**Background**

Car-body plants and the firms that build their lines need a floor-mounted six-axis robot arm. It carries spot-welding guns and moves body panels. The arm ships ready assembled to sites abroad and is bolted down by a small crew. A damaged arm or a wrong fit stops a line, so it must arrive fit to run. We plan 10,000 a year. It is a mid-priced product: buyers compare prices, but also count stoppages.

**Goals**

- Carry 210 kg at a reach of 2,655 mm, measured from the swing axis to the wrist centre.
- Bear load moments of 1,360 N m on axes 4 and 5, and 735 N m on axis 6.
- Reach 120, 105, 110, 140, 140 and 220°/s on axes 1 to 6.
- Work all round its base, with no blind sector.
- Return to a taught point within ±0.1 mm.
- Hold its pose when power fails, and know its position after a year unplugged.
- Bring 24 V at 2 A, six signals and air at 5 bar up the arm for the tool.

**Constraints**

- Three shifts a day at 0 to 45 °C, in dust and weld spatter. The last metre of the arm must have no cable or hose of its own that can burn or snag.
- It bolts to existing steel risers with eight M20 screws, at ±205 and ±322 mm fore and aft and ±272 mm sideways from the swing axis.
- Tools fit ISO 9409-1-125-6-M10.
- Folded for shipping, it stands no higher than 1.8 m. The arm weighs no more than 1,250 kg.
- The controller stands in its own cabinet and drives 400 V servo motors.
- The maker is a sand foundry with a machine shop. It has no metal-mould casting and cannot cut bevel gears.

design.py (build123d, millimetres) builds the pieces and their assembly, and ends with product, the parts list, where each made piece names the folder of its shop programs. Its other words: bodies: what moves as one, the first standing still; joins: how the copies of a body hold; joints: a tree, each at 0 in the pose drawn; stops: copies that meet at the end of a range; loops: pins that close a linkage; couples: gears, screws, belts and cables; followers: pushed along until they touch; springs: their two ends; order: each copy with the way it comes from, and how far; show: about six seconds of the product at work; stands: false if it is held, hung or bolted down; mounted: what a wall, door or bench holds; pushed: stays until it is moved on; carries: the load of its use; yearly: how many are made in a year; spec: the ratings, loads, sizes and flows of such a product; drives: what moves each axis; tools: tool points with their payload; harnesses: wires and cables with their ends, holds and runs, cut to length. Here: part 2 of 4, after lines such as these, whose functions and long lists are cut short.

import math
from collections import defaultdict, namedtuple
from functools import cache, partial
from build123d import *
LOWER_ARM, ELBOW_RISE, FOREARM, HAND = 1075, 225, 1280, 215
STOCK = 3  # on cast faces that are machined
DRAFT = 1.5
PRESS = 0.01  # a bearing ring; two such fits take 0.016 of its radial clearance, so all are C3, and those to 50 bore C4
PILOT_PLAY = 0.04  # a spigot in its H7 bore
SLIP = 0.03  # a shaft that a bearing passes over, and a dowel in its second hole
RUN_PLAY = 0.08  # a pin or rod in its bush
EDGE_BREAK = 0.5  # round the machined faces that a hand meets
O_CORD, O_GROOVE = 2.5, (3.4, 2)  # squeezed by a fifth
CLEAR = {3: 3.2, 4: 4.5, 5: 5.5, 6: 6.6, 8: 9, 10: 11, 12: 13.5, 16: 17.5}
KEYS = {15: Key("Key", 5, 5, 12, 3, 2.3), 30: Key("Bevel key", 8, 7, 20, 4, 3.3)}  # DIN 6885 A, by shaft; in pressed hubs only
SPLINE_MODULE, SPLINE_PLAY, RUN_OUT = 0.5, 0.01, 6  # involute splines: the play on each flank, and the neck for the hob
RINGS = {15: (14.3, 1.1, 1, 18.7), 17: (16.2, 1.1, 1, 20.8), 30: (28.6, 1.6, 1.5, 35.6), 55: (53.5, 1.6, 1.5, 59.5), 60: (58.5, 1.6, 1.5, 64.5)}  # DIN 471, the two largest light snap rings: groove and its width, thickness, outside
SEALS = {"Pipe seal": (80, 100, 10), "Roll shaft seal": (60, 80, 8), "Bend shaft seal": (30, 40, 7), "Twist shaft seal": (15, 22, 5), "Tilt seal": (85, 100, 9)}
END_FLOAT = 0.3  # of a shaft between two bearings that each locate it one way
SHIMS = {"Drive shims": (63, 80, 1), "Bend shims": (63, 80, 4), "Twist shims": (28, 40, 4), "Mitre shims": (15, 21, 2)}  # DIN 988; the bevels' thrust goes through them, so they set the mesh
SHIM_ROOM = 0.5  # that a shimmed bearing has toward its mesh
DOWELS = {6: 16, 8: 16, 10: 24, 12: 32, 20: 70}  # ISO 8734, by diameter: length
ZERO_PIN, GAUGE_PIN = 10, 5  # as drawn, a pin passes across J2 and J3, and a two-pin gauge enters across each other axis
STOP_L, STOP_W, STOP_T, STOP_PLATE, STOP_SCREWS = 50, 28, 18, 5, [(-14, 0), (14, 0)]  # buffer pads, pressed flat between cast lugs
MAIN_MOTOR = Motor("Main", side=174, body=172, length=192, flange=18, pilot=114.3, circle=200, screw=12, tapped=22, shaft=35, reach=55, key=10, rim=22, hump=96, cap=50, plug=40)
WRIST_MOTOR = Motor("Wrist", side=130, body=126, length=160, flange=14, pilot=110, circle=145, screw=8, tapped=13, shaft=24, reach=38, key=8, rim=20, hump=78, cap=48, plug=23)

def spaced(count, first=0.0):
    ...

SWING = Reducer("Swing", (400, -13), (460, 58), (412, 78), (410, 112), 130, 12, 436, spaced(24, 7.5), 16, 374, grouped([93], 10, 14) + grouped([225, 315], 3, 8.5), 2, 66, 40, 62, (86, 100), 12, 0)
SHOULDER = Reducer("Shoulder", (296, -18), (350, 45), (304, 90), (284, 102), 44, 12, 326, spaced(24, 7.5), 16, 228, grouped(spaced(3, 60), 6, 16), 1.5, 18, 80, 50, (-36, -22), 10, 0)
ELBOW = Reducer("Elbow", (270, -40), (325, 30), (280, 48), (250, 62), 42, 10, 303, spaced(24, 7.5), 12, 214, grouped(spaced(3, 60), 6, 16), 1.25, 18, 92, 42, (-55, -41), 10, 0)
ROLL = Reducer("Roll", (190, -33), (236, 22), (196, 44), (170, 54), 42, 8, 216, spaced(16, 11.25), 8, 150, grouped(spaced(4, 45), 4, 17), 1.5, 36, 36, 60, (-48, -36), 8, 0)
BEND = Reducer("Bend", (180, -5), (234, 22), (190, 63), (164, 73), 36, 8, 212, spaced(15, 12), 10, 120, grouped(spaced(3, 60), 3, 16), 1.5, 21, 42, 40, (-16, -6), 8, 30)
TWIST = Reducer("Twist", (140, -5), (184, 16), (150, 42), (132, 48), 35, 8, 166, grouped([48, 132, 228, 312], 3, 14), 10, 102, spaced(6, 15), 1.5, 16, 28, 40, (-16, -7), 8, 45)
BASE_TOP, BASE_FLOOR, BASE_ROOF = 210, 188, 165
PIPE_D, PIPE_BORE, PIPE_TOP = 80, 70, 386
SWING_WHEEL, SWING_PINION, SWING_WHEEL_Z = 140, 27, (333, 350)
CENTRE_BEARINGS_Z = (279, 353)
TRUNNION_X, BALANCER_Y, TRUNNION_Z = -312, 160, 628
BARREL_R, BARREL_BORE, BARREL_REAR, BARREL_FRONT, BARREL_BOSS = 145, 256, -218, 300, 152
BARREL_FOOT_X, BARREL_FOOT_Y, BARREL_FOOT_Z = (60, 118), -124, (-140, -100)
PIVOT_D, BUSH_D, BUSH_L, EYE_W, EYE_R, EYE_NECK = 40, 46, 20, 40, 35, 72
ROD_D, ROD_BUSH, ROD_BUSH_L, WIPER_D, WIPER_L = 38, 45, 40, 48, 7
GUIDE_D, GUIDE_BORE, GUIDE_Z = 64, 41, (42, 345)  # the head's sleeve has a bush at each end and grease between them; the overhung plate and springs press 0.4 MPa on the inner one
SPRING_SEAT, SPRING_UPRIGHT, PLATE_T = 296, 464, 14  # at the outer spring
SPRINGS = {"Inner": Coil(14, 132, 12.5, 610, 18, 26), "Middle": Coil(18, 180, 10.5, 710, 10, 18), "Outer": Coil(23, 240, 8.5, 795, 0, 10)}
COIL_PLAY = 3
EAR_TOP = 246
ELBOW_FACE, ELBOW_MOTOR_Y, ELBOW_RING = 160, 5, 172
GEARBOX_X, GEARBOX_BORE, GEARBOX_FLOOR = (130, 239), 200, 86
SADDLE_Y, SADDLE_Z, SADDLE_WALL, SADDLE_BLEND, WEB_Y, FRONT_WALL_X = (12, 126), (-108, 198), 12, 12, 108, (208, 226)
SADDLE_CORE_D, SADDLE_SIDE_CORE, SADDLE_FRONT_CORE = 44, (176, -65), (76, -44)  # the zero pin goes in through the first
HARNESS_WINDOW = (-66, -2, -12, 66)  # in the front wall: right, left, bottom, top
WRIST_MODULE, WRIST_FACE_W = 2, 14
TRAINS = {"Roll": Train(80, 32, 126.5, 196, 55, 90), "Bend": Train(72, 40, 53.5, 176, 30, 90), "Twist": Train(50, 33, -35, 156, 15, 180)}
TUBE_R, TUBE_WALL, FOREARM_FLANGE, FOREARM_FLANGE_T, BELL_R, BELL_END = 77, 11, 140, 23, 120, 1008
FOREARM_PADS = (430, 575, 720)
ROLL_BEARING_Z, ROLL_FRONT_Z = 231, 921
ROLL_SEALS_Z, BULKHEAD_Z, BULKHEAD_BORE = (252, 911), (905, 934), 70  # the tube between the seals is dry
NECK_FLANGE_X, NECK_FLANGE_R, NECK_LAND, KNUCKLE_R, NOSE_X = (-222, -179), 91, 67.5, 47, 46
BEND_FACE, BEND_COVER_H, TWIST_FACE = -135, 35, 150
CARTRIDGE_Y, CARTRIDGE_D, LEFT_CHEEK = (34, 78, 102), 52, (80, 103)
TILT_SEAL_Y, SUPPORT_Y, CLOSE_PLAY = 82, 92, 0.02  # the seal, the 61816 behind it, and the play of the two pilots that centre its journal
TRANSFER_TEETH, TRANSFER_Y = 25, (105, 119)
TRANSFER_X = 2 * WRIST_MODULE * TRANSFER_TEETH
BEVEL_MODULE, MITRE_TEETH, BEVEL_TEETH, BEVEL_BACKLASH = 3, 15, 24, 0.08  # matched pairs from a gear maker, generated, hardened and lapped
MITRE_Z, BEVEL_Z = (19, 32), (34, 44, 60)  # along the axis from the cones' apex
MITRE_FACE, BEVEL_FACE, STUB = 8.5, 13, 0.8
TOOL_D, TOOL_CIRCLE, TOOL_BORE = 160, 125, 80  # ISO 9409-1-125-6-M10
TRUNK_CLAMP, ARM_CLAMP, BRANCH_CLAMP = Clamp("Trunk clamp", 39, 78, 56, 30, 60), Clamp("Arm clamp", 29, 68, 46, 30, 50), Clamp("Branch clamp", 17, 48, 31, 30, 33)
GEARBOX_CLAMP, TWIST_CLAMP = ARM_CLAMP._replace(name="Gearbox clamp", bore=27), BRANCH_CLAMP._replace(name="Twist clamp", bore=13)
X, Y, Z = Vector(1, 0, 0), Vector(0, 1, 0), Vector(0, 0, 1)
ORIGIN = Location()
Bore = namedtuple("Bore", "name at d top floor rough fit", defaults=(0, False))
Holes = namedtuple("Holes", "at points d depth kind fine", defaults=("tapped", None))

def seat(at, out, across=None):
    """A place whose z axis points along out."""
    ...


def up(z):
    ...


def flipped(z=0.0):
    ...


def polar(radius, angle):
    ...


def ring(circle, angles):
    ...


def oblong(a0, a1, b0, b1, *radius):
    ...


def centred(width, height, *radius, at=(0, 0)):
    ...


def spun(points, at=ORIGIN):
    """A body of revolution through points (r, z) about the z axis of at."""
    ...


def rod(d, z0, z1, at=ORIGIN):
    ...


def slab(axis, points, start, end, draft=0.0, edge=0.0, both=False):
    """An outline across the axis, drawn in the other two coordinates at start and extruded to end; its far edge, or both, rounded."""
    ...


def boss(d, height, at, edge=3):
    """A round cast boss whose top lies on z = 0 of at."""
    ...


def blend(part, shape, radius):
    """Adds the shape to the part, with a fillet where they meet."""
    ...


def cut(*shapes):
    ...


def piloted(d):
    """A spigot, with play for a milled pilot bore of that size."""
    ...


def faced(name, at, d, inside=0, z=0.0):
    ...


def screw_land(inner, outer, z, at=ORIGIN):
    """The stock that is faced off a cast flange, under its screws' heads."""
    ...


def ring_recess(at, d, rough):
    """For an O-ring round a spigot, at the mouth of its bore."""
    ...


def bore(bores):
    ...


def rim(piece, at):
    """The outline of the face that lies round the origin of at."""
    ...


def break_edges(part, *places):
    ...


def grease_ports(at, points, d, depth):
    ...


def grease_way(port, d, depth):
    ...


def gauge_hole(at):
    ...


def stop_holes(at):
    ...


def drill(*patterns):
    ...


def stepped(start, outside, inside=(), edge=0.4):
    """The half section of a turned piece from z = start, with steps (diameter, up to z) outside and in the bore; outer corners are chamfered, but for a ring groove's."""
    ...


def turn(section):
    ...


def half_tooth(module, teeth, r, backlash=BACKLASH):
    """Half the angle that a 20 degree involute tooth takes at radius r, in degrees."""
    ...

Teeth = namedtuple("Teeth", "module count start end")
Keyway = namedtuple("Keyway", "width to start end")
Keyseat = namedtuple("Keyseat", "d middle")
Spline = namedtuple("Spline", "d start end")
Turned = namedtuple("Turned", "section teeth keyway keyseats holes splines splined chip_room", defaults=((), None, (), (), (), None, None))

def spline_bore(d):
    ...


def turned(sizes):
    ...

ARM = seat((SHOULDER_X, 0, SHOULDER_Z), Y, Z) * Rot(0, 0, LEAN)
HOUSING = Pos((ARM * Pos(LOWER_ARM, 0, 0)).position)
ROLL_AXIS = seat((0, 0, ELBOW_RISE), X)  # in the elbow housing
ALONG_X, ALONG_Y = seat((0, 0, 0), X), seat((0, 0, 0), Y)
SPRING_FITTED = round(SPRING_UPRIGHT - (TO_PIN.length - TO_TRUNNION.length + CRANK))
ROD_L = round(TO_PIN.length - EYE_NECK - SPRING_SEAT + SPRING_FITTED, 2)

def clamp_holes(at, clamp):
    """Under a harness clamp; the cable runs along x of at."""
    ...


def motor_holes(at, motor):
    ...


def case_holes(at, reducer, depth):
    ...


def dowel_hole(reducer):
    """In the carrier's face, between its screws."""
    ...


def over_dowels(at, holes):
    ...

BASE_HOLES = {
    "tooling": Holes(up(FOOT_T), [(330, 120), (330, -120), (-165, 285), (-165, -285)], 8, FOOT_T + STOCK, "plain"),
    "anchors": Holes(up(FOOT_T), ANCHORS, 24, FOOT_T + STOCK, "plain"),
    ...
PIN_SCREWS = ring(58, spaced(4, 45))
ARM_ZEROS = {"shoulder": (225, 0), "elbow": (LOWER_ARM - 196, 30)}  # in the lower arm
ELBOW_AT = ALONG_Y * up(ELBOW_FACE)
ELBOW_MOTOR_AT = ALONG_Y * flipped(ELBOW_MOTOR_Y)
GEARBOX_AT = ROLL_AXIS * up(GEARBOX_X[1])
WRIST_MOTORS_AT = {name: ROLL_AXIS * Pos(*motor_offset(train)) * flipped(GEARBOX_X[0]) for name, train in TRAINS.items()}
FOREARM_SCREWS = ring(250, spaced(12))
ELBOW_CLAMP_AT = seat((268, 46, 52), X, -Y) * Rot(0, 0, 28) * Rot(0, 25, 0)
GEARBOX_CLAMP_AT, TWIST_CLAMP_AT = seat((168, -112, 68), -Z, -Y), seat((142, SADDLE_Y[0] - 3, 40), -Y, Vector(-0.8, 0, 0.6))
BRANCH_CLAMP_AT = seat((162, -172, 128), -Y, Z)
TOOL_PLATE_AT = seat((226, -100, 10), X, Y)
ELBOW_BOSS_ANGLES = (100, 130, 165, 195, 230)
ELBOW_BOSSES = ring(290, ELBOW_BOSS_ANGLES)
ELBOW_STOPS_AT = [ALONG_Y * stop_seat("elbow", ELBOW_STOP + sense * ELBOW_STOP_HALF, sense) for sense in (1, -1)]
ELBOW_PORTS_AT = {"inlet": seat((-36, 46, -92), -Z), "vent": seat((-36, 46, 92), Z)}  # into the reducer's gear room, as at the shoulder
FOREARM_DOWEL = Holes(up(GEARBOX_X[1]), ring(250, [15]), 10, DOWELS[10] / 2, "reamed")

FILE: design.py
ELBOW_BORES = [
    faced("reducer face", ELBOW_AT, 2 * ELBOW_RING + 6, 258),
    Bore("reducer pilot", ELBOW_AT, ELBOW.spigot[0], 0, -42, ELBOW.spigot[0] - 2 * STOCK - 2, True),
    faced("elbow motor face", ELBOW_MOTOR_AT, 244, 100),
    Bore("elbow motor pilot", ELBOW_MOTOR_AT, MAIN_MOTOR.pilot, 0, -8, 106, True),
    faced("forearm face", GEARBOX_AT, 2 * FOREARM_FLANGE + 6, 188),
    ring_recess(GEARBOX_AT, GEARBOX_BORE, GEARBOX_BORE - 2 * STOCK),
    Bore("forearm pilot", GEARBOX_AT, GEARBOX_BORE, -O_GROOVE[1], -10, GEARBOX_BORE - 2 * STOCK, True),
    *[faced("wrist motor face", at, 176, 98) for at in WRIST_MOTORS_AT.values()],
    *[Bore("wrist motor pilot", at, WRIST_MOTOR.pilot, 0, -7, 100, True) for at in WRIST_MOTORS_AT.values()],
]
ELBOW_RIMS = [ELBOW_AT, ELBOW_MOTOR_AT, *WRIST_MOTORS_AT.values()]
ELBOW_HOLES = {
    "web tooling": Holes(ALONG_Y * up(SADDLE_Y[1]), [(186, 20), (176, 58)], 8.5, SADDLE_Y[1] - SADDLE_Y[0] + 2, "plain"),
    "wall tooling": Holes(seat((226, 0, 0), X, Y), [(-80, -70), (-15, -70), (-80, -35), (-15, -35), (-82, 10), (-82, 60)], 8, 24, "plain"),
    "reducer": case_holes(ELBOW_AT, ELBOW, 23),
    "elbow motor": motor_holes(ELBOW_MOTOR_AT, MAIN_MOTOR),
    "forearm": Holes(GEARBOX_AT, FOREARM_SCREWS, 12, 18),  # blind, also over the roll pinion's pocket
    **{name: motor_holes(at, WRIST_MOTOR) for name, at in WRIST_MOTORS_AT.items()},
    "bosses": Holes(ALONG_Y * flipped(80), [(x, -y) for x, y in ELBOW_BOSSES], 10, 18),
    "side pad": Holes(seat((186, -172, ELBOW_RISE), -Y), centred(46, 62), 8, 10),
    "grease": grease_ports(seat((186, -167, ELBOW_RISE), -Y), [(0, 68), (0, -68)], 12, 27),
    **{f"reducer grease {way}": grease_ports(at, [(0, 0)], 12, 36) for way, at in ELBOW_PORTS_AT.items()},
    "clamp": clamp_holes(ELBOW_CLAMP_AT, ARM_CLAMP),
    **{f"stop {k}": stop_holes(at) for k, at in enumerate(ELBOW_STOPS_AT, 1)},
    "dowel": FOREARM_DOWEL._replace(at=GEARBOX_AT, depth=FOREARM_DOWEL.depth + 1),
    "zero": Holes(HOUSING.inverse() * ARM * Pos(*ARM_ZEROS["elbow"], 126), [(0, 0)], ZERO_PIN, 30, "reamed"),
    "gearbox clamp": clamp_holes(GEARBOX_CLAMP_AT, GEARBOX_CLAMP),
    "twist clamp": clamp_holes(TWIST_CLAMP_AT, TWIST_CLAMP),
    "branch clamp": clamp_holes(BRANCH_CLAMP_AT, BRANCH_CLAMP),
    "tool plate": Holes(TOOL_PLATE_AT, [(16, -25), (16, 25)], 6, 11),
}


def gearbox_taper(wall):
    """The gearbox's corners lean in toward the forearm."""
    return spun([(0, 100), (216, 100), (216, 172 - wall, 40), (152, 230 - wall), (0, 230 - wall)], ROLL_AXIS * Rot(0, 0, -120))


def saddle_blend():
    """Where the saddle's side meets the gearbox's back and floor."""
    right, top, rear, r = SADDLE_Y[0], SADDLE_Z[1], GEARBOX_X[0] + 6, SADDLE_BLEND
    with BuildPart() as collar:
        add(slab("Y", oblong(rear - 2 * r, FRONT_WALL_X[1] - 4, GEARBOX_FLOOR - 2 * r, top + 3 * r), right + 1, right + 8))
        blend(collar, slab("Y", oblong(rear - 1, FRONT_WALL_X[0] - 4, GEARBOX_FLOOR - 1, top + r, 8), right + 4, right - 2 * r), r)
        split(bisect_by=Plane.XY.offset(top - 7), keep=Keep.BOTTOM)
    return collar.part


def elbow_saddle():
    """Its roof runs out in a blend on the gearbox, and its side in one on the front wall."""
    (right, left), (bottom, top), (back, front), rear, r = SADDLE_Y, SADDLE_Z, FRONT_WALL_X, GEARBOX_X[0] + 5, SADDLE_BLEND
    with BuildPart() as saddle:
        add(slab("Y", [(-10, -84), (60, bottom, 60), (front, bottom, 10), (front, top + 24), (rear, top + 24), (rear, top, r), (104, top, 30), (-24, 78)], left, right, edge=6, both=True))
        add(slab("Z", [(back - 24, right + 4), (back - 24, right + 2), (back, right + 2, r), (back, -100, 4), (front, -100, 4), (front, right + 10)], bottom + 10, 130))
    return saddle.part


def saddle_room():
    """Between the saddle's walls, the bell and the gearbox, with the core's two outlets."""
    right, bottom, top, back, floor = SADDLE_Y[0] + SADDLE_WALL, SADDLE_Z[0] + SADDLE_WALL, SADDLE_Z[1] - SADDLE_WALL - 2, FRONT_WALL_X[0], GEARBOX_FLOOR - 2
    with BuildPart() as room:
        add(slab("Y", [(96, bottom, 12), (back, bottom, 12), (back, floor, 12), (134, floor, 6), (134, top, 12), (108, top, 14), (14, 96, 10), (96, 96, 30)], right, WEB_Y, edge=8, both=True))
        add(slab("X", [(right + 3, 50, 10), (WEB_Y - 1, 50, 10), (WEB_Y - 1, 172, 12), (right + 3, 88, 12)], 116, back - 1, edge=8))
        cut(spun([(0, 72), (124, 72, 10), (146, 87, 16), (153, 120), (0, 120)], ALONG_Y * Rot(0, 0, 180)))
        add([rod(SADDLE_CORE_D, 0, 50, seat((SADDLE_SIDE_CORE[0], 0, SADDLE_SIDE_CORE[1]), Y)), rod(SADDLE_CORE_D, back - 20, back + 40, seat((0, *SADDLE_FRONT_CORE), X))])
    return room.part


@cache
def elbow_casting():
    rear, front = GEARBOX_X
    with BuildPart() as housing:
        # The bell over the reducer, and the elbow motor's boss
        add(spun([(0, ELBOW_FACE + STOCK), (ELBOW_RING, ELBOW_FACE + STOCK), (ELBOW_RING - 1, 126, 8), (152, 124, 6), (144, 88, 16), (122, 74, 10), (0, 74)], ALONG_Y))
        blend(housing, slab("Y", centred(184, 184, 26), 85, ELBOW_MOTOR_Y - STOCK, DRAFT), 5)
        add([boss(28, 50, ALONG_Y * Pos(x, y) * flipped(80), 4) for x, y in ELBOW_BOSSES])
        add([ALONG_Y * Rot(0, 0, a) * slab("Y", [(140, 92), (158, 92, 6), (168, 130), (140, 130)], -6, 6, edge=2, both=True) for a in ELBOW_BOSS_ANGLES])
        add(slab("X", centred(38, 30, 6, at=(112, 0)), -140, -ELBOW_RING + 4, 4, 3))
        add(slab("X", centred(50, 26, 12, at=(45, 0)), -85, -98, 5, 3))
        # The wrist motors' gearbox
        add(slab("X", [(-164, GEARBOX_FLOOR, 24), (20, GEARBOX_FLOOR, 60), (120, 190, 60), (120, 364, 24), (-164, 364, 24)], rear + 6, 222, edge=12) & gearbox_taper(0))
        add([at * slab("Z", centred(132, 132, 14), -11, STOCK) for at in WRIST_MOTORS_AT.values()])
        add(spun([(0, 180), (118, 180), (FOREARM_FLANGE, 205, 10), (FOREARM_FLANGE, front + STOCK), (0, front + STOCK)], ROLL_AXIS))
        add([slab("Y", centred(20, 86, 9, at=(x, ELBOW_RISE)), -155, -172, 3, 2) for x in (163, 209)])
        add([boss(24, 8, ELBOW_HOLES["grease"].at * Pos(*p), 1.5) for p in ELBOW_HOLES["grease"].points])
        # The saddle, and the web that ties it to the bell's rim and carries the stop
        add(elbow_saddle())
        add(saddle_blend())
        add(slab("Y", [(40, -160), (222, -105, 25), (222, 25, 40), (292, 82, 14), (284, 122, 14), (224, 122), (215, 190), (110, 190), (20, 160)], SADDLE_Y[1], 98, DRAFT, 4))
        corners = [(at * Pos(side * (STOP_L / 2 + 1), 0)).position for at, way in zip(ELBOW_STOPS_AT, (1, -1)) for side in (-way, way)]
        add(slab("Y", [(p.X, p.Z, 3) for p in corners], 118, ELBOW_FACE))
        # Pads for the harness clamps
        for at, clamp, deep in ((ELBOW_CLAMP_AT, ARM_CLAMP, 66), (GEARBOX_CLAMP_AT, GEARBOX_CLAMP, 24), (TWIST_CLAMP_AT, TWIST_CLAMP, 22), (BRANCH_CLAMP_AT, BRANCH_CLAMP, 16)):
            add(at * slab("Z", centred(clamp.length - 4, clamp.screws + 15, 6), 0, -deep))
        # Cored: the saddle, the harness's window and the gear rooms
        cut(saddle_room(), slab("X", oblong(*HARNESS_WINDOW, 18), 196, 230))
        cut(spun([(0, 170), (132, 170), (131, 96, 4), (80, 88, 10), (70, 35, 15), (53, 24), (53, -10), (0, -10)], ALONG_Y))
        cut(rod(GEARBOX_BORE - 2 * STOCK, rear + 21, 250, ROLL_AXIS))
        cut(slab("X", [(-146, 104, 40), (10, 104, 50), (102, 198, 50), (102, 346, 40), (-146, 346, 40)], rear + 27, 204, edge=8, both=True) & gearbox_taper(14))
        cut(*[rod(100, -35, 10, at) for at in WRIST_MOTORS_AT.values()])
        cut(rod(74, -20, rear - TRAINS["Roll"].start - WRIST_FACE_W - 2, WRIST_MOTORS_AT["Roll"]))
    return housing.part


def make_elbow_housing():
    with BuildPart() as housing:
        add(elbow_casting())
        bore(ELBOW_BORES)
        break_edges(housing, *ELBOW_RIMS)
        drill(*ELBOW_HOLES.values())
    return housing.part


# ---------------------------------------------------------------- forearm
ROLL_AT = up(BELL_END)
FLANGE_FRONT, FLANGE_LAND = GEARBOX_X[1] + FOREARM_FLANGE_T, 114  # it is faced for the screws from that radius out
FOREARM_BORES = [
    faced("reducer face", ROLL_AT, 2 * BELL_R + 4, 176),
    Bore("reducer pilot", ROLL_AT, ROLL.spigot[0], 0, -35, ROLL.spigot[0] - 2 * STOCK, True),
    faced("spigot end", flipped(ROLL_BEARING_Z), GEARBOX_BORE + 10, BULKHEAD_BORE - 4),
    Bore("bearing seat", flipped(ROLL_BEARING_Z), 90 - PRESS, 0, -18, BULKHEAD_BORE, True),
    Bore("seal seat", flipped(ROLL_BEARING_Z), 80, -18, ROLL_BEARING_Z - ROLL_SEALS_Z[0] - 8, BULKHEAD_BORE, True),
    Bore("front bearing seat", ROLL_AT, 85 - PRESS, BULKHEAD_Z[1] - BELL_END, ROLL_FRONT_Z - BELL_END, BULKHEAD_BORE, True),
    Bore("front seal seat", ROLL_AT, 80, ROLL_FRONT_Z - BELL_END, ROLL_SEALS_Z[1] - BELL_END, BULKHEAD_BORE, True),
]
FOREARM_HOLES = {
    "flange": Holes(flipped(GEARBOX_X[1]), FOREARM_SCREWS, CLEAR[12], FOREARM_FLANGE_T + 1, "plain"),
    "reducer": case_holes(ROLL_AT, ROLL, 21),
    "pads": Holes(seat((TUBE_R + 5, 0, 0), X), [(z, y) for z in FOREARM_PADS for y in (-22, 22)], 8, 10),
    **{f"grease {way}": grease_ports(Rot(0, 0, a) * seat((BELL_R - 3, 0, 966), X), [(0, 0)], 12, 30) for way, a in (("inlet", 135), ("outlet", -45))},
    "dowel": over_dowels(ORIGIN, FOREARM_DOWEL),
    "zero": gauge_hole(seat((BELL_R, 0, BELL_END - 11), X)),
}


@cache
def forearm_skin():
    rear, spigot = GEARBOX_X[1] - STOCK, GEARBOX_BORE / 2 + STOCK
    with BuildPart() as forearm:
        add(spun([(0, ROLL_BEARING_Z - STOCK), (spigot, ROLL_BEARING_Z - STOCK), (spigot, rear), (FOREARM_FLANGE, rear), (FOREARM_FLANGE, FLANGE_FRONT + STOCK, 3), (109, FLANGE_FRONT + STOCK, 4), (TUBE_R + 4, 296, 40), (TUBE_R, 380, 200), (TUBE_R, 896, 50),
                  (BELL_R - 3, 954, 25), (BELL_R - 3, 980), (BELL_R, 984, 3), (BELL_R, BELL_END + STOCK), (0, BELL_END + STOCK)], Rot(0, 0, 180)))
        for z in FOREARM_PADS:
            blend(forearm, slab("X", centred(76, 50, 12, at=(0, z)), 55, TUBE_R + 5, 8, 2), 2)
    return forearm.part


def forearm_room():
    inside, mouth = TUBE_R - TUBE_WALL, ROLL.spigot[0] / 2 - STOCK
    way, (rear, front) = BULKHEAD_BORE / 2, BULKHEAD_Z
    return spun([(0, 200), (way, 200), (way, 266), (inside, 277, 10), (inside, rear - 6, 10), (way, rear), (way, front), (54, front, 3), (56, front - 12, 4), (72, front - 12, 4), (mouth, 948, 16), (mouth, 1040), (0, 1040)])


def make_forearm():
    spigot = piloted(GEARBOX_BORE) / 2
    with BuildPart() as forearm:
        add(forearm_skin())
        cut(forearm_room(), screw_land(FLANGE_LAND, FOREARM_FLANGE, FLANGE_FRONT))
        cut(spun([(spigot - 1.5, ROLL_BEARING_Z - 1), (spigot, ROLL_BEARING_Z + 0.5), (spigot, GEARBOX_X[1]), (150, GEARBOX_X[1]), (150, ROLL_BEARING_Z - 1)]))
        bore(FOREARM_BORES)
        break_edges(forearm, flipped(GEARBOX_X[1]), up(FLANGE_FRONT), ROLL_AT)
        drill(*FOREARM_HOLES.values())
    return forearm.part


# ---------------------------------------------------------------- wrist castings
BEND_AT = ALONG_Y * up(BEND_FACE)
TWIST_AT = ALONG_X * up(TWIST_FACE)
FLARE_Y = BEND_FACE + BEND.carrier[1] - 4
DRIVE_SHIMS_Z = BEVEL_Z[2] + SHIMS["Drive shims"][2]
CARTRIDGE_SCREWS = ring(66, spaced(4, 45))
CROSS_AXES = [ALONG_Y, Pos(TRANSFER_X, 0, 0) * ALONG_Y]
WRIST_BORES = [
    faced("flange", ALONG_X * flipped(NECK_FLANGE_X[0]), 2 * NECK_FLANGE_R + 4, 84),
    Bore("roll carrier pilot", ALONG_X * flipped(NECK_FLANGE_X[0]), ROLL.carrier[0], 0, -4, 84, True),
    faced("nose", ALONG_X * up(NOSE_X), 2 * KNUCKLE_R + 4, 66),
    Bore("drive bevel bearing seat", ALONG_X * up(NOSE_X), 80 - PRESS, 0, -NOSE_X - DRIVE_SHIMS_Z, 72, True),
    faced("flare", ALONG_Y * flipped(FLARE_Y), 182, 66),
    Bore("bend carrier pilot", ALONG_Y * flipped(FLARE_Y), BEND.carrier[0], 0, -4, 66, True),
    Bore("driven bevel bearing seat", ALONG_Y * flipped(), 80 - PRESS, -FLARE_Y - 4, BEVEL_Z[1] - SHIM_ROOM, 72, True),
    Bore("way for the driven bevel", ALONG_Y * flipped(), 77, BEVEL_Z[1] - SHIM_ROOM, 8, 72),
    faced("cartridge face", ALONG_Y * up(CARTRIDGE_Y[1]), 2 * KNUCKLE_R + 4, 40),
    ring_recess(ALONG_Y * up(CARTRIDGE_Y[1]), CARTRIDGE_D, CARTRIDGE_D - 2 * STOCK),
    Bore("cartridge seat", ALONG_Y * up(CARTRIDGE_Y[1]), CARTRIDGE_D, -O_GROOVE[1], -58, CARTRIDGE_D - 2 * STOCK, True),
]
WRIST_RIMS = [ALONG_X * flipped(NECK_FLANGE_X[0]), ALONG_X * up(NECK_FLANGE_X[1]), ALONG_Y * flipped(FLARE_Y)]
WRIST_HOLES = {
    "flange": Holes(ALONG_X * flipped(NECK_FLANGE_X[0] + 4), ring(ROLL.out_circle, ROLL.out_angles), CLEAR[8], 40, "plain"),
    "carrier": Holes(ALONG_Y * flipped(FLARE_Y + 4), ring(BEND.out_circle, BEND.out_angles), BEND.out_screw, 15),
    "cartridge": Holes(ALONG_Y * up(CARTRIDGE_Y[1]), CARTRIDGE_SCREWS, 5, 12),
    "roll dowel": over_dowels(ALONG_X * up(BELL_END - FOREARM), dowel_hole(ROLL)),
    "bend dowel": over_dowels(BEND_AT, dowel_hole(BEND)),
    "roll zero": gauge_hole(Pos(NECK_FLANGE_X[1] - 16, 0, NECK_FLANGE_R)),
    "bend zero": gauge_hole(Pos(0, FLARE_Y + 8, 88.5)),
}


@cache
def wrist_body_skin():
    rear, front = NECK_FLANGE_X
    with BuildPart() as body:
        add(spun([(0, rear - STOCK), (NECK_FLANGE_R, rear - STOCK), (NECK_FLANGE_R, front + STOCK, 4), (63, front + STOCK, 4), (57, -120, 200), (KNUCKLE_R, -62, 60), (KNUCKLE_R, NOSE_X + STOCK), (0, NOSE_X + STOCK)], ALONG_X))
        add(spun([(0, FLARE_Y - STOCK), (88, FLARE_Y - STOCK), (88, -54, 5), (KNUCKLE_R - 3, -16, 20), (KNUCKLE_R - 3, CARTRIDGE_Y[1] + STOCK), (0, CARTRIDGE_Y[1] + STOCK)], ALONG_Y))
        add(boss(12, 12, WRIST_HOLES["bend zero"].at, 1))
    return body.part


@cache
def wrist_body_room():
    with BuildPart() as room:
        add(spun([(0, -250), (45, -250), (45, -140, 50), (36, -75, 20), (36, NOSE_X + STOCK), (KNUCKLE_R + 3, NOSE_X + STOCK), (KNUCKLE_R + 3, 110), (0, 110)], ALONG_X))
        add([rod(71, -95, 0, ALONG_Y), rod(CARTRIDGE_D - 2 * STOCK, 0, 105, ALONG_Y)])
    return room.part


def make_wrist_body():
    with BuildPart() as body:
        add(wrist_body_skin())
        cut(wrist_body_room(), screw_land(NECK_LAND, NECK_FLANGE_R, NECK_FLANGE_X[1], ALONG_X))
        bore(WRIST_BORES)
        break_edges(body, *WRIST_RIMS)
        drill(*WRIST_HOLES.values())
    return body.part


RING_Y = (BEND_FACE + BEND.flange[1], -85)
COVER_AT = ALONG_Y * up(LEFT_CHEEK[1])
COVER_OUTLINE = [(-67, -70, 64), (TWIST_FACE - 1, -58, 12), (TWIST_FACE - 1, 58, 12), (-67, 70, 64)]
COVER_SCREWS = [*ring(117, (90, 150, 210, 270)), *[(x, s * y) for x, y in ((68, 52), (138, 47)) for s in (-1, 1)]]
COVER_DOWELS = [(-58.5, 0), (103, 51)]  # they set the idler's centre distances
BEND_COVER_T, GEAR_COVER_T, GEAR_COVER_H, GEAR_ROOM = 10, 7, 31, 19
TWIST_PORTS = grease_ports(seat((TWIST_FACE - 14, RING_Y[0], 0), -Y), [(0, -26), (0, 26)], 10, 12)  # inlet and vent; the outlet is in the tool flange
TILT_BORES = [
    faced("bend reducer face", ALONG_Y * flipped(RING_Y[0]), 340, 180),
    Bore("way for the bend reducer", ALONG_Y * flipped(RING_Y[0]), BEND.body[0] + 0.4, 0, -44, BEND.body[0] - 2 * STOCK, True),
    faced("cover face", COVER_AT * Pos(42, 0), 256),
    Bore("seat for seal and support bearing", COVER_AT, 100 + SLIP, 0, TILT_SEAL_Y - LEFT_CHEEK[1], 88, True),
    Bore("way for the cartridge", ALONG_Y, 94, TILT_SEAL_Y, LEFT_CHEEK[0] - 1, 88),
    Bore("cartridge recess", CROSS_AXES[1], 86.5, LEFT_CHEEK[1], CARTRIDGE_Y[1], CARTRIDGE_D - 2 * STOCK),
    Bore("cartridge seat", CROSS_AXES[1], CARTRIDGE_D, CARTRIDGE_Y[1], 28, CARTRIDGE_D - 2 * STOCK, True),
    faced("twist reducer face", TWIST_AT, 270, 112),
    Bore("twist reducer pilot", TWIST_AT, TWIST.spigot[0], 0, -6, 116, True),
]
TILT_RIMS = [ALONG_Y * flipped(RING_Y[0]), COVER_AT, TWIST_AT]

TILT_HOLES = {
    "bend": case_holes(ALONG_Y * flipped(RING_Y[0]), BEND, 20),
    "twist": case_holes(TWIST_AT, TWIST, 16),
    "cartridge": Holes(CROSS_AXES[1] * up(CARTRIDGE_Y[1]), CARTRIDGE_SCREWS, 5, 12),
    "cover": Holes(COVER_AT, COVER_SCREWS, 6, 12),
    "dowels": Holes(COVER_AT, COVER_DOWELS, 6, DOWELS[6] - GEAR_COVER_T + 1, "reamed"),
    "bend zero": gauge_hole(Pos(0, RING_Y[1] - 10, 117.3)),
    "twist zero": gauge_hole(seat((TWIST_FACE - 14, RING_Y[0], 0), -Y)),
    "grease": TWIST_PORTS,
    "grease ways": grease_way(TWIST_PORTS, 7, 66),
}


@cache
def tilt_casting():
    front = TWIST_FACE + STOCK
    with BuildPart() as housing:
        # The bridge is a wedge, which clears the neck at 125 degrees either way
        add(slab("X", [(-108, -58), (-52, -92, 60), (52, -92, 60), (96, -54), (96, 54), (52, 92, 60), (-52, 92, 60), (-108, 58)], 50, front))
        add(slab("Y", [(TRANSFER_X - 43, 0, 31), (front, -99), (front + 5, 0), (front, 99)], -120, 110), mode=Mode.INTERSECT)
        add(spun([(0, 44), (30, 44), (45, 58, 6), (45, 90), (0, 90)], CROSS_AXES[1]))
        add(spun([(0, RING_Y[0] - STOCK), (118, RING_Y[0] - STOCK), (117, RING_Y[1], 5), (0, RING_Y[1])], ALONG_Y))
        add(slab("Y", [(48, -106), (front, -60), (front, 60), (48, 106)], RING_Y[0] - STOCK, RING_Y[1] - 1))
        add(slab("Y", COVER_OUTLINE, LEFT_CHEEK[1] + STOCK, LEFT_CHEEK[0], DRAFT, 3))
        # Cored: room for the wrist body's flare, and for the gears
        cut(spun([(0, -130), (92, -130), (92, -51), (50, -14), (0, -14)], ALONG_Y), rod(88, 70, 110, ALONG_Y))
        cut(spun([(0, -10), (26.2, -10, 8), (26.2, 30), (23, 30), (23, 110), (0, 110)], CROSS_AXES[1]))
        cut(spun([(0, TRANSFER_X), (27, TRANSFER_X, 4), (30, 116), (59, 128, 3), (59, 160), (0, 160)], ALONG_X))
    return housing.part


def make_tilt_housing():
    with BuildPart() as housing:
        add(tilt_casting())
        bore(TILT_BORES)
        chamfer([edge for edge in rim(housing, TWIST_AT).edges() if edge.center().Y > sum(RING_Y) / 2], EDGE_BREAK)  # its edge on the bend reducer's face is broken with that face
        break_edges(housing, *TILT_RIMS[:2])
        drill(*TILT_HOLES.values())
    return housing.part


# Both covers stand on their joint face.
BEND_COVER_SCREWS = ring(216, spaced(5))
BEND_COVER_BORES = [faced("joint face", flipped(), 240, 168), Bore("pilot", flipped(), BEND.spigot[0], 0, -6, 172, True)]
BEND_COVER_HOLES = [Holes(up(BEND_COVER_T), BEND_COVER_SCREWS, CLEAR[6], BEND_COVER_T + 1, "plain"), grease_ports(up(BEND_COVER_H), [(0, 0)], 10, 14)]
IDLER_AT = Pos(TRANSFER_X / 2, 0, 0)
IDLER_SHANK, IDLER_COLLAR, IDLER_BOSS, IDLER_WASHER = 20, 36, 36, 5  # the pin is pressed in and drawn onto its collar by a nut: 53 MPa at the hole's edge at peak torque
GEAR_COVER_BORES = [faced("joint face", flipped() * Pos(42, 0), 256), faced("idler boss", IDLER_AT * flipped(GEAR_ROOM), IDLER_COLLAR + 10), faced("washer seat", IDLER_AT * up(IDLER_BOSS), IDLER_COLLAR + 10)]
GEAR_COVER_HOLES = [Holes(up(GEAR_COVER_T), COVER_SCREWS, CLEAR[6], GEAR_COVER_T + 1, "plain"), Holes(IDLER_AT * up(IDLER_BOSS), [(0, 0)], IDLER_SHANK, IDLER_BOSS - GEAR_ROOM + 2, "reamed"),
                    grease_ports(up(GEAR_COVER_H), [(0, 0)], 10, 14), Holes(up(GEAR_COVER_T), COVER_DOWELS, 6 + SLIP, GEAR_COVER_T + 2, "reamed")]


def bend_cover_casting():
    return spun([(87, -STOCK), (116.5, -STOCK), (116, BEND_COVER_T, 2), (100, BEND_COVER_T, 2), (94, BEND_COVER_H, 8), (0, BEND_COVER_H), (0, BEND_COVER_H - 10), (85, BEND_COVER_H - 10, 5)])


def make_bend_cover():
    with BuildPart() as cover:
        add(bend_cover_casting())
        bore(BEND_COVER_BORES)
        drill(*BEND_COVER_HOLES)
    return cover.part


def gear_cover_casting():
    with BuildPart() as cover:
        add(slab("Z", COVER_OUTLINE, -STOCK, GEAR_COVER_T, 3, 2))
        blend(cover, slab("Z", oblong(-41, TRANSFER_X + 41, -41, 41, 39), 0, GEAR_COVER_H, 5, 7), 2)
        cut(slab("Z", oblong(-33, TRANSFER_X + 33, -33, 33, 31), -STOCK, GEAR_ROOM + 2, 4, 3))
        add([boss(IDLER_COLLAR + 4, 10, IDLER_AT * at, 2) for at in (flipped(GEAR_ROOM - STOCK), up(IDLER_BOSS + STOCK))])
    return cover.part


def make_gear_cover():
    with BuildPart() as cover:
        add(gear_cover_casting())
        bore(GEAR_COVER_BORES)
        break_edges(cover, flipped())
        drill(*GEAR_COVER_HOLES)
    return cover.part


# ---------------------------------------------------------------- balancer
BARREL_BOSSES_AT = [seat((s * BARREL_BOSS, 0, 0), X * s) for s in (-1, 1)]
HEAD_SCREWS, HEAD_T = ring(273, spaced(16, 11.25)), 22
BARREL_BORES = [
    faced("head face", up(BARREL_FRONT), 2 * BARREL_R + 4, 246),
    Bore("head pilot", up(BARREL_FRONT), BARREL_BORE, 0, -42, 250, True),
    faced("cover face", flipped(BARREL_REAR), 164, 90),
    *[faced("trunnion boss", at, 84) for at in BARREL_BOSSES_AT],
    *[Bore("bush seat", at, BUSH_D, 0, -BUSH_L, 0, True) for at in BARREL_BOSSES_AT],
]
BARREL_HOLES = {"head": Holes(up(BARREL_FRONT), HEAD_SCREWS, 8, 21), "cover": Holes(flipped(BARREL_REAR), ring(122, (0, 180)), 6, 11), "jacks": Holes(flipped(BARREL_REAR), ring(122, spaced(4, 45)), 12, 24)}


@cache
def barrel_skin():
    with BuildPart() as barrel:
        add(spun([(0, BARREL_REAR - STOCK), (78, BARREL_REAR - STOCK), (80, BARREL_REAR + 2), (BARREL_R, BARREL_REAR + 12, 38), (BARREL_R, BARREL_FRONT + STOCK), (0, BARREL_FRONT + STOCK)], Rot(0, 0, -90)))
        for at in BARREL_BOSSES_AT:
            blend(barrel, boss(78, 25, at * up(STOCK), 1), 4)
        add([slab("Y", oblong(*(s * x for x in BARREL_FOOT_X), *BARREL_FOOT_Z, 6), -40, BARREL_FOOT_Y, 3, 3) for s in (-1, 1)])  # feet that keep it from rolling when laid down
    return barrel.part


def barrel_room():
    return spun([(0, -260), (48, -260), (48, BARREL_REAR + 18), (135, BARREL_REAR + 26, 28), (135, -70), (127, -45), (127, 45), (135, 70), (135, 245), (125, 268), (125, 340), (0, 340)])


def make_balancer_case():
    with BuildPart() as barrel:
        add(barrel_skin())
        cut(barrel_room())
        bore(BARREL_BORES)
        drill(*BARREL_HOLES.values())
    return barrel.part


PILOTS = [(coil.outside - 2 * coil.wire - COIL_PLAY, coil) for coil in SPRINGS.values()]
PLATE_HUB, HEAD_FRONT, NOSE_R = SPRINGS["Inner"].pilot, BARREL_FRONT + HEAD_T, 66
GUIDE_BUSHES_Z = (GUIDE_Z[0], GUIDE_Z[1] - WIPER_L - ROD_BUSH_L)
GUIDE_PORT = grease_ports(seat((0, NOSE_R - 10, HEAD_FRONT + 10), Vector(0, 1, 1).normalized()), [(0, 0)], 10, 13)


def head_section():
    """The sleeve, the springs' steps, the spigot, the flange and a conical nose."""
    outside = [(GUIDE_D, SPRING_SEAT - PLATE_HUB), *((d, SPRING_SEAT - coil.step) for d, coil in PILOTS), (piloted(BARREL_BORE), BARREL_FRONT), (2 * BARREL_R, HEAD_FRONT), (2 * NOSE_R, GUIDE_Z[1])]
    inside = [(ROD_BUSH, GUIDE_Z[0] + ROD_BUSH_L), (GUIDE_BORE, GUIDE_BUSHES_Z[1]), (ROD_BUSH, GUIDE_Z[1] - WIPER_L), (WIPER_D, GUIDE_Z[1])]
    points = stepped(GUIDE_Z[0], outside, inside, 0.8)
    foot = points.index((NOSE_R, HEAD_FRONT))
    return [*points[:foot + 1], (NOSE_R - GUIDE_Z[1] + HEAD_FRONT, GUIDE_Z[1]), *points[foot + 3:]]


TURNED = {
    "Balancer head": Turned(head_section(), holes=(Holes(up(HEAD_FRONT), HEAD_SCREWS, CLEAR[8], HEAD_T, "plain"), GUIDE_PORT, grease_way(GUIDE_PORT, 6, 54))),
    "Spring plate": Turned(stepped(-PLATE_T, [(SPRINGS["Outer"].outside, 0), *((d, coil.pilot) for d, coil in PILOTS[::-1])], [(24.5, PLATE_HUB)], 1)),
    "Balancer rod": Turned(stepped(-PLATE_T - 32, [(24, PLATE_HUB), (ROD_D - RUN_PLAY, ROD_L), (24, ROD_L + 30)], edge=2)),
}
ROD_THREADS = [(-PLATE_T - 32, -PLATE_T + 6), (ROD_L + 30, ROD_L + 5)]  # M24
EYE_NECK_AT = seat((-EYE_NECK, 0, 0), -X)
EYE_BORES = [faced("side", up(EYE_W / 2), 2 * EYE_R + 4), Bore("bush seat", up(EYE_W / 2), BUSH_D, 0, -EYE_W - 4, 0, True), faced("side", flipped(-EYE_W / 2), 2 * EYE_R + 4, 40),
             faced("neck", EYE_NECK_AT, 44), Bore("thread relief", EYE_NECK_AT, 25, 0, -6)]
EYE_LOCK_AT = seat((18 - EYE_NECK, 19, 0), Y)
EYE_HOLES = [Holes(EYE_LOCK_AT, [(0, 0)], 6, 10), Holes(EYE_NECK_AT, [(0, 0)], 24, 35)]


def rod_eye_forging():
    side = EYE_W / 2 + STOCK
    with BuildPart() as eye:
        add(spun([(0, -side), (EYE_R - 2.5, -side, 3), (EYE_R, 0), (EYE_R - 2.5, side, 3), (0, side)]))
        add(rod(38, -EYE_NECK, STOCK + 1, EYE_NECK_AT) & slab("Y", [(-EYE_NECK - STOCK, 0), (-EYE_NECK - 1, -25), (0, -25), (0, 25), (-EYE_NECK - 1, 25)], -25, 25))
    return eye.part


def make_rod_eye():
    with BuildPart() as eye:
        add(rod_eye_forging())
        bore(EYE_BORES)
        drill(*EYE_HOLES)
    return eye.part


PIN_HEAD_T = 8


def pivot_pin(head, shank, outlet=None):
    """Flanged; z = 0 under the head. Grease goes from a nipple in the head to the pin's end, or to an outlet in its side."""
    top = up(PIN_HEAD_T)
    holes = [Holes(top, PIN_SCREWS, CLEAR[6], PIN_HEAD_T, "plain"), grease_ports(top, [(0, 0)], 10, 13), Holes(top, [(0, 0)], 8, PIN_HEAD_T + (outlet or shank) + 3, "plain")]
    if outlet:
        holes.append(Holes(seat((PIVOT_D / 2, 0, -outlet), X), [(0, 0)], 4, PIVOT_D / 2, "plain"))
    return Turned(stepped(-shank, [(PIVOT_D - RUN_PLAY, 0), (head, PIN_HEAD_T)], edge=1), holes=holes)


def fitted_length(coil):
    return SPRING_FITTED - 2 * coil.step


def spring(coil):
    """The room that the coil takes; with its ends closed and ground it is solid 46 or more short of its shortest working length."""
    with BuildPart() as room:
        turn(oblong(coil.outside / 2 - coil.wire, coil.outside / 2, 0, fitted_length(coil)))
    return room.part


make_inner_spring, make_middle_spring, make_outer_spring = (partial(spring, coil) for coil in SPRINGS.values())


# ---------------------------------------------------------------- gears and shafts
def tip(module, teeth):
    return module * (teeth + 2)


def keyway(d, start, end):
    return Keyway(KEYS[d].width, d / 2 + KEYS[d].proud, start, end)


PINION_HUB, PINION_START = 50, 8
PINION_SCREWS = {"Swing": (115, 80), "Shoulder": (95, 60), "Elbow": (115, 80), "Roll": (69, 50), "Bend": (54, 35), "Twist": (44, 25)}  # the head's seat from the motor's face, and the length


def main_pinion(module, teeth, start, end, stem, recess=0):
    """On a main motor's keyed shaft, in the motor's frame; an M8 screw through its middle draws it on."""
    motor = MAIN_MOTOR
    inside = [(motor.shaft, motor.reach), (CLEAR[8], end - recess)] + [(15, end)] * bool(recess)
    section = stepped(PINION_START, [(PINION_HUB, motor.reach + 7), *stem, (tip(module, teeth), end)], inside)
    return Turned(section, (Teeth(module, teeth, start, end),), Keyway(motor.key, motor.shaft / 2 + 3.3, PINION_START, motor.reach - 6))


def wrist_pinion(name):
    """Warmed onto its keyed shaft. An M8 screw clamps it to the shaft's shoulder with 25 kN, which 150 N m would lift; the teeth pry with 46 at most."""
    motor, train, head = WRIST_MOTOR, TRAINS[name], PINION_SCREWS[name][0]
    start = train.start - GEARBOX_X[0]
    end = start + WRIST_FACE_W
    outside = [(44, start), (tip(WRIST_MODULE, train.pinion), end)] + [(36, head)] * (head > end)
    inside = [(motor.shaft - PRESS, motor.reach + 1), (CLEAR[8], head)] + [(15, end)] * (head < end)
    return Turned(stepped(PINION_START, outside, inside), (Teeth(WRIST_MODULE, train.pinion, start, end),), Keyway(motor.key, motor.shaft / 2 + 3.3, PINION_START, motor.reach - 6))


def splined_wheel(teeth, d, start, end, hub, face):
    """hub: the steps outside, with the teeth on the one that spans face."""
    return Turned(stepped(start, hub, [(spline_bore(d), end)]), (Teeth(WRIST_MODULE, teeth, *face),), splined=Spline(d, start, end))


def wrist_wheel(train, hub_end):
    """Loose on its spline, so that it doesn't close the bearing seat in the shaft under it."""
    face = (train.start, train.start + WRIST_FACE_W)
    return splined_wheel(train.wheel, train.seat, train.start, hub_end, [(tip(WRIST_MODULE, train.wheel), face[1]), (train.seat * 1.2, hub_end)], face)


def neck(d, end):
    """Under a spline's roots."""
    return d - 5 * SPLINE_MODULE, end


def ring_groove(d, start):
    return RINGS[d][0], start + RINGS[d][1]


def ring_seat(d, wheel, bearing):
    """From a shaft's end: a retaining ring's groove, the wheel's spline from z = wheel, and the neck up to its bearing."""
    groove = wheel - RINGS[d][1]
    return [(d - SLIP, groove), ring_groove(d, groove), (d - SLIP, bearing - RUN_OUT), neck(d, bearing)]


def plug_end(d, bearing, spline):
    """To a long shaft's front end: the land for its seal and bearing, a retaining ring's groove, a neck and the spline."""
    groove = bearing + END_FLOAT
    return [(d + PRESS, groove), ring_groove(d, groove), (d - SLIP, spline.start - RUN_OUT), neck(d, spline.start), (d - SLIP, spline.end)]


# Each long shaft runs in a bearing at either end and stays in the forearm; the wrist's stubs slide onto their splines. No spline bears over 30 MPa at peak torque.
ROLL_START, BEND_START, TWIST_START = 192, 172, 153  # the three shafts' rear ends
BEND_SPLINE, TWIST_SPLINE, STUB_SPLINE = Spline(30, 1075, 1093), Spline(15, 1103, 1119), Spline(15, 1121, 1137)
SLEEVE_Z = (TWIST_SPLINE.start - RUN_OUT + 0.5, STUB_SPLINE.end + RUN_OUT - 0.5)
STUB_BEARING_Z = 1147
STUB_RING_Z = STUB_BEARING_Z - END_FLOAT - RINGS[15][1]
ROLL_TUBE, BEND_TUBE, TWIST_BAR = (60.325, 38.1), (34.925, 20.85), 17.462
STEADY_Z = 696  # a bush here raises the twist shaft's whirling speed from 1900 to 7500 rpm; it runs at 2600
ROLL_SUN_Z = (BELL_END + ROLL.gears[0] - 2, BELL_END + ROLL.gears[1] + 1)
BEND_SUN_Z = (-BEND_FACE - BEND.gears[1] - 2, -BEND_FACE - BEND.gears[0] + 1)
TWIST_BEARINGS_Z = (-3, 32)  # at either end of the twist reducer's carrier: 1.3 kN on the first at rated torque, and 3.4 kN at peak
TWIST_APEX = TWIST_FACE - TRANSFER_X
TWIST_SUN_Z, TWIST_RING_Z = (MITRE_Z[1], TWIST_APEX + TWIST_BEARINGS_Z[0]), TWIST_APEX + TWIST_BEARINGS_Z[1] + 12
BEND_BEARING_Z = 111  # from the apex, in the bend reducer's carrier
SWING_SUN_Z = (BASE_TOP + SWING.gears[0] - 1, BASE_TOP + SWING.gears[1] + 1)
SHAFT_END, MITRE_KEY, BEVEL_KEY = MITRE_Z[0] - 1, sum(MITRE_Z) / 2, 57
BEVEL_RECESS = BEVEL_Z[0] + 11  # the driving bevel holds the bearing behind the first mitre gear: 0.8 kN at rated torque
BEND_END = FOREARM - BEVEL_RECESS - 1
CARTRIDGE_SINK, TRANSFER_SPLINE = 9, Spline(15, CARTRIDGE_Y[2] + RUN_OUT, TRANSFER_Y[1] + 3)
IDLER_SEAT, IDLER_THREAD = (TRANSFER_Y[0] + 1.5, TRANSFER_Y[1] - 1.5), (LEFT_CHEEK[1] + IDLER_BOSS + 20, LEFT_CHEEK[1] + IDLER_BOSS + 2)
TOOL_BACK = TWIST_FACE + TWIST.carrier[1] - HAND
TOOL_SINK, TOOL_PORT = 10.5, grease_ports(up(-8), [(0, 0)], 10, 11)

TURNED |= {
    "Trunnion pin": pivot_pin(88, 69.7),  # the two pins' ends locate the barrel, clear of the cast cheeks
    "Rod pin": pivot_pin(70, 133, EAR_TOP - BALANCER_Y),
    "Cable pipe": Turned(stepped(BASE_ROOF, [(PIPE_D - PILOT_PLAY, BASE_FLOOR), (120, BASE_FLOOR + 8), (PIPE_D, PIPE_TOP)], [(PIPE_BORE - 0.15, PIPE_TOP)], 1.5), holes=(Holes(up(BASE_FLOOR + 8), BASE_HOLES["pipe"].points, CLEAR[6], 8, "plain"),)),
    "Centre gear": Turned(stepped(CENTRE_BEARINGS_Z[0], [(100 + PRESS, CENTRE_BEARINGS_Z[0] + 13), (107, SWING_SUN_Z[0]), (tip(SWING.module, SWING.sun), SWING_SUN_Z[1]), (120, SWING_WHEEL_Z[0]), (tip(SWING.module, SWING_WHEEL), SWING_WHEEL_Z[1]),
                                                         (107, CENTRE_BEARINGS_Z[1]), (100 + PRESS, CENTRE_BEARINGS_Z[1] + 13)], [(PIPE_D + 6, CENTRE_BEARINGS_Z[1] + 13)]),
                          (Teeth(SWING.module, SWING.sun, *SWING_SUN_Z), Teeth(SWING.module, SWING_WHEEL, *SWING_WHEEL_Z))),
    "Swing pinion": main_pinion(SWING.module, SWING_PINION, 108, 128, [(46, 108)], 13),
    "Shoulder pinion": main_pinion(SHOULDER.module, SHOULDER.sun, 77, 95, [(23, 77)]),
    "Elbow pinion": main_pinion(ELBOW.module, ELBOW.sun, 97, 115, [(32, 82), (19, 97)]),
    **{f"{name} pinion": wrist_pinion(name) for name in TRAINS},
    "Roll wheel": wrist_wheel(TRAINS["Roll"], ROLL_BEARING_Z),
    "Bend wheel": wrist_wheel(TRAINS["Bend"], ROLL_START),
    "Twist wheel": wrist_wheel(TRAINS["Twist"], BEND_START),
    "Roll shaft": Turned(stepped(ROLL_START, [*ring_seat(55, TRAINS["Roll"].start, ROLL_BEARING_Z), (55 + PRESS, ROLL_BEARING_Z + 18), (60 + PRESS, BULKHEAD_Z[1] + END_FLOAT), ring_groove(60, BULKHEAD_Z[1] + END_FLOAT),
                                              (60 - SLIP, ROLL_SUN_Z[0] - 18), (50, ROLL_SUN_Z[0]), (tip(ROLL.module, ROLL.sun), ROLL_SUN_Z[1])],
                                 [(42 - PRESS, ROLL_START + 7), (ROLL_TUBE[1], ROLL_SUN_Z[1] - 15), (40, ROLL_SUN_Z[1] - 7), (42 - PRESS, ROLL_SUN_Z[1])]), (Teeth(ROLL.module, ROLL.sun, *ROLL_SUN_Z),), splines=(Spline(55, ROLL_START, ROLL_BEARING_Z - RUN_OUT),)),
    "Bend shaft": Turned(stepped(BEND_START, [*ring_seat(30, TRAINS["Bend"].start, ROLL_START), (30 + PRESS, ROLL_START + 7), (BEND_TUBE[0], ROLL_SUN_Z[1] - 17), *plug_end(30, ROLL_SUN_Z[1], BEND_SPLINE)],
                                 [(24 - PRESS, BEND_START + 5), (BEND_TUBE[1], BEND_SPLINE.end - 11), (22, BEND_SPLINE.end - 5), (24 - PRESS, BEND_SPLINE.end)]), splines=(Spline(30, BEND_START, ROLL_START - RUN_OUT), BEND_SPLINE)),
    "Bend stub": Turned(stepped(BEND_SPLINE.start, [(42, BEND_SPLINE.end + 16), (35, FOREARM - BEVEL_Z[2]), (30 + PRESS, BEND_END)], [(spline_bore(30), BEND_SPLINE.end + 7), (26, STUB_BEARING_Z), (24 - PRESS, STUB_BEARING_Z + 5), (19, BEND_END)]),
                        keyseats=(Keyseat(30, FOREARM - BEVEL_KEY),), splined=BEND_SPLINE._replace(end=BEND_SPLINE.end + 2), chip_room=(31, BEND_SPLINE.end + 1, BEND_SPLINE.end + 7)),
    "Twist shaft": Turned(stepped(TWIST_START, [*ring_seat(15, TRAINS["Twist"].start, BEND_START), (15 + PRESS, BEND_START + 5), (TWIST_BAR, BEND_SPLINE.end - 14), *plug_end(15, BEND_SPLINE.end, TWIST_SPLINE)], edge=0.3),
                          splines=(Spline(15, TWIST_START, BEND_START - RUN_OUT), TWIST_SPLINE)),
    "Spline sleeve": Turned(stepped(SLEEVE_Z[0], [(22, SLEEVE_Z[1])], [(spline_bore(15), SLEEVE_Z[1])], 0.5), splined=Spline(15, *SLEEVE_Z)),
    "Twist stub": Turned(stepped(STUB_SPLINE.start, [(15 - SLIP, STUB_SPLINE.end), neck(15, STUB_SPLINE.end + RUN_OUT), (15 - SLIP, STUB_RING_Z), ring_groove(15, STUB_RING_Z), (15 + PRESS, STUB_BEARING_Z + 5), (TWIST_BAR, FOREARM - BEVEL_RECESS),
                                                     (15 + PRESS, FOREARM - SHAFT_END)], edge=0.3), keyseats=(Keyseat(15, FOREARM - MITRE_KEY),), splines=(STUB_SPLINE,)),
    "Bend sun": Turned(stepped(BEVEL_RECESS + 1, [(30 + PRESS, BEVEL_Z[2]), (35, BEND_BEARING_Z - 8), (39, BEND_BEARING_Z), (35 + PRESS, BEND_BEARING_Z + 10), (23, BEND_SUN_Z[0]), (tip(BEND.module, BEND.sun), BEND_SUN_Z[1])]),
                       (Teeth(BEND.module, BEND.sun, *BEND_SUN_Z),), keyseats=(Keyseat(30, BEVEL_KEY),)),
    "Twist sun": Turned(stepped(SHAFT_END, [(15 + PRESS, TWIST_SUN_Z[0]), (tip(TWIST.module, TWIST.sun), TWIST_SUN_Z[1]), (17 + PRESS, TWIST_RING_Z), ring_groove(17, TWIST_RING_Z), (17 - SLIP, TWIST_RING_Z + 3)]),
                        (Teeth(TWIST.module, TWIST.sun, *TWIST_SUN_Z),), keyseats=(Keyseat(15, MITRE_KEY),)),
    "Bearing spacer": Turned(stepped(TWIST_BEARINGS_Z[0] + 12, [(39.8, TWIST_BEARINGS_Z[1])], [(35, TWIST_BEARINGS_Z[1])], 0.3)),
    "Cross shaft": Turned(stepped(SHAFT_END, [(15 + PRESS, CARTRIDGE_Y[0] + 9), (18.5, CARTRIDGE_Y[2] - 9), (15 + PRESS, CARTRIDGE_Y[2]), neck(15, TRANSFER_SPLINE.start), (15 - SLIP, TRANSFER_Y[1]), ring_groove(15, TRANSFER_Y[1]),
                                              (15 - SLIP, TRANSFER_SPLINE.end)]), keyseats=(Keyseat(15, MITRE_KEY),), splines=(TRANSFER_SPLINE,)),
    "Cartridge": Turned(stepped(CARTRIDGE_Y[0], [(CARTRIDGE_D - CLOSE_PLAY, CARTRIDGE_Y[1]), (SEALS["Tilt seal"][0], SUPPORT_Y), (80 + PRESS, CARTRIDGE_Y[2])], [(32 - PRESS, CARTRIDGE_Y[0] + 9), (28, CARTRIDGE_Y[2] - 9), (32 - PRESS, CARTRIDGE_Y[2])]),
                        holes=(Holes(up(CARTRIDGE_Y[2]), CARTRIDGE_SCREWS, CLEAR[5], CARTRIDGE_Y[2] - CARTRIDGE_Y[1], "plain"),)),
    "Transfer gear": splined_wheel(TRANSFER_TEETH, 15, CARTRIDGE_Y[2], TRANSFER_Y[1], [(22, TRANSFER_Y[0]), (tip(WRIST_MODULE, TRANSFER_TEETH), TRANSFER_Y[1])], TRANSFER_Y),
    "Idler gear": Turned(stepped(TRANSFER_Y[0], [(tip(WRIST_MODULE, TRANSFER_TEETH), TRANSFER_Y[1])], [(35 - PRESS, IDLER_SEAT[1]), (30.5, TRANSFER_Y[1])]), (Teeth(WRIST_MODULE, TRANSFER_TEETH, *TRANSFER_Y),)),
    "Idler pin": Turned(stepped(IDLER_SEAT[0] - 2.7, [(15 - SLIP, IDLER_SEAT[0] - RINGS[15][1]), (RINGS[15][0], IDLER_SEAT[0]), (15 + PRESS, IDLER_SEAT[1]), (21, TRANSFER_Y[1] + 0.5), (IDLER_COLLAR, LEFT_CHEEK[1] + GEAR_ROOM),
                                                      (IDLER_SHANK + 3 * PRESS, IDLER_THREAD[1] - 3), (12, IDLER_THREAD[0])])),
    # ISO 9409-1-125-6-M10; z = 0 on the tool's face
    "Tool flange": Turned(stepped(TOOL_BACK - 4, [(TOOL_D, 0)], [(TWIST.carrier[0], TOOL_BACK), (0, -8), (TOOL_BORE, 0)], 1),
                          holes=(Holes(ORIGIN, ring(TOOL_CIRCLE, spaced(6, 30)), 10, 24), Holes(ORIGIN, ring(TOOL_CIRCLE, (0,)), 10, 10, "reamed"), Holes(ORIGIN, ring(TWIST.out_circle, TWIST.out_angles), CLEAR[10], -TOOL_BACK, "plain"),
                                 over_dowels(up(TWIST_FACE - HAND), dowel_hole(TWIST)), gauge_hole(seat((0, TOOL_D / 2, -10), Y)), TOOL_PORT)),
}
COUNTERBORES = {
    "Cartridge": [Bore("counterbore", Pos(*p, CARTRIDGE_Y[2]), 10, 0, -CARTRIDGE_SINK) for p in CARTRIDGE_SCREWS],
    "Tool flange": [Bore("counterbore", Pos(*p), 17.5, 0, -TOOL_SINK) for p in ring(TWIST.out_circle, TWIST.out_angles)],
}


def lathe_piece(name):
    with BuildPart() as piece:
        add(turned(TURNED[name]))
        bore(COUNTERBORES.get(name, ()))
    return piece.part


make_balancer_head = partial(lathe_piece, "Balancer head")
make_spring_plate = partial(lathe_piece, "Spring plate")
make_balancer_rod = partial(lathe_piece, "Balancer rod")
make_trunnion_pin = partial(lathe_piece, "Trunnion pin")
make_rod_pin = partial(lathe_piece, "Rod pin")
make_cable_pipe = partial(lathe_piece, "Cable pipe")
make_centre_gear = partial(lathe_piece, "Centre gear")
make_swing_pinion = partial(lathe_piece, "Swing pinion")
make_shoulder_pinion = partial(lathe_piece, "Shoulder pinion")
make_elbow_pinion = partial(lathe_piece, "Elbow pinion")
make_roll_pinion = partial(lathe_piece, "Roll pinion")
make_bend_pinion = partial(lathe_piece, "Bend pinion")
make_twist_pinion = partial(lathe_piece, "Twist pinion")
make_roll_wheel = partial(lathe_piece, "Roll wheel")
make_bend_wheel = partial(lathe_piece, "Bend wheel")
make_twist_wheel = partial(lathe_piece, "Twist wheel")
make_roll_shaft = partial(lathe_piece, "Roll shaft")
make_bend_shaft = partial(lathe_piece, "Bend shaft")
make_twist_shaft = partial(lathe_piece, "Twist shaft")
make_bend_stub = partial(lathe_piece, "Bend stub")
make_twist_stub = partial(lathe_piece, "Twist stub")
make_spline_sleeve = partial(lathe_piece, "Spline sleeve")
make_bearing_spacer = partial(lathe_piece, "Bearing spacer")
make_bend_sun = partial(lathe_piece, "Bend sun")
make_twist_sun = partial(lathe_piece, "Twist sun")
make_cross_shaft = partial(lathe_piece, "Cross shaft")
make_cartridge = partial(lathe_piece, "Cartridge")
make_transfer_gear = partial(lathe_piece, "Transfer gear")
make_idler_gear = partial(lathe_piece, "Idler gear")
make_idler_pin = partial(lathe_piece, "Idler pin")
make_tool_flange = partial(lathe_piece, "Tool flange")


def on_cone(teeth, share, height, side=0.0):
    """A point of a 45 degree bevel gear whose apex is the origin: height above the pitch cone and side across it at the heel, brought toward the apex to that share of the cone distance."""
    radius = BEVEL_MODULE * teeth / 2
    return Vector(radius + height / math.sqrt(2), side, radius - height / math.sqrt(2)) * share


def toe(teeth, face):
    return 1 - face * math.sqrt(2) / (BEVEL_MODULE * teeth)


def bevel_gap(teeth):
    """Half a tooth gap at the heel, as (height, side): the root, then three points of the flank."""
    count = teeth * math.sqrt(2)
    pitch = BEVEL_MODULE * count / 2
    flank = [polar(r, 180 / count - half_tooth(BEVEL_MODULE, count, r, BEVEL_BACKLASH / 2 / BEVEL_MODULE)) for r in (pitch - STUB * BEVEL_MODULE, pitch, pitch + 1.2 * BEVEL_MODULE)]
    return [(x - pitch, y) for x, y in [(flank[0][0] - 0.85 * flank[0][1], 0), *flank]]
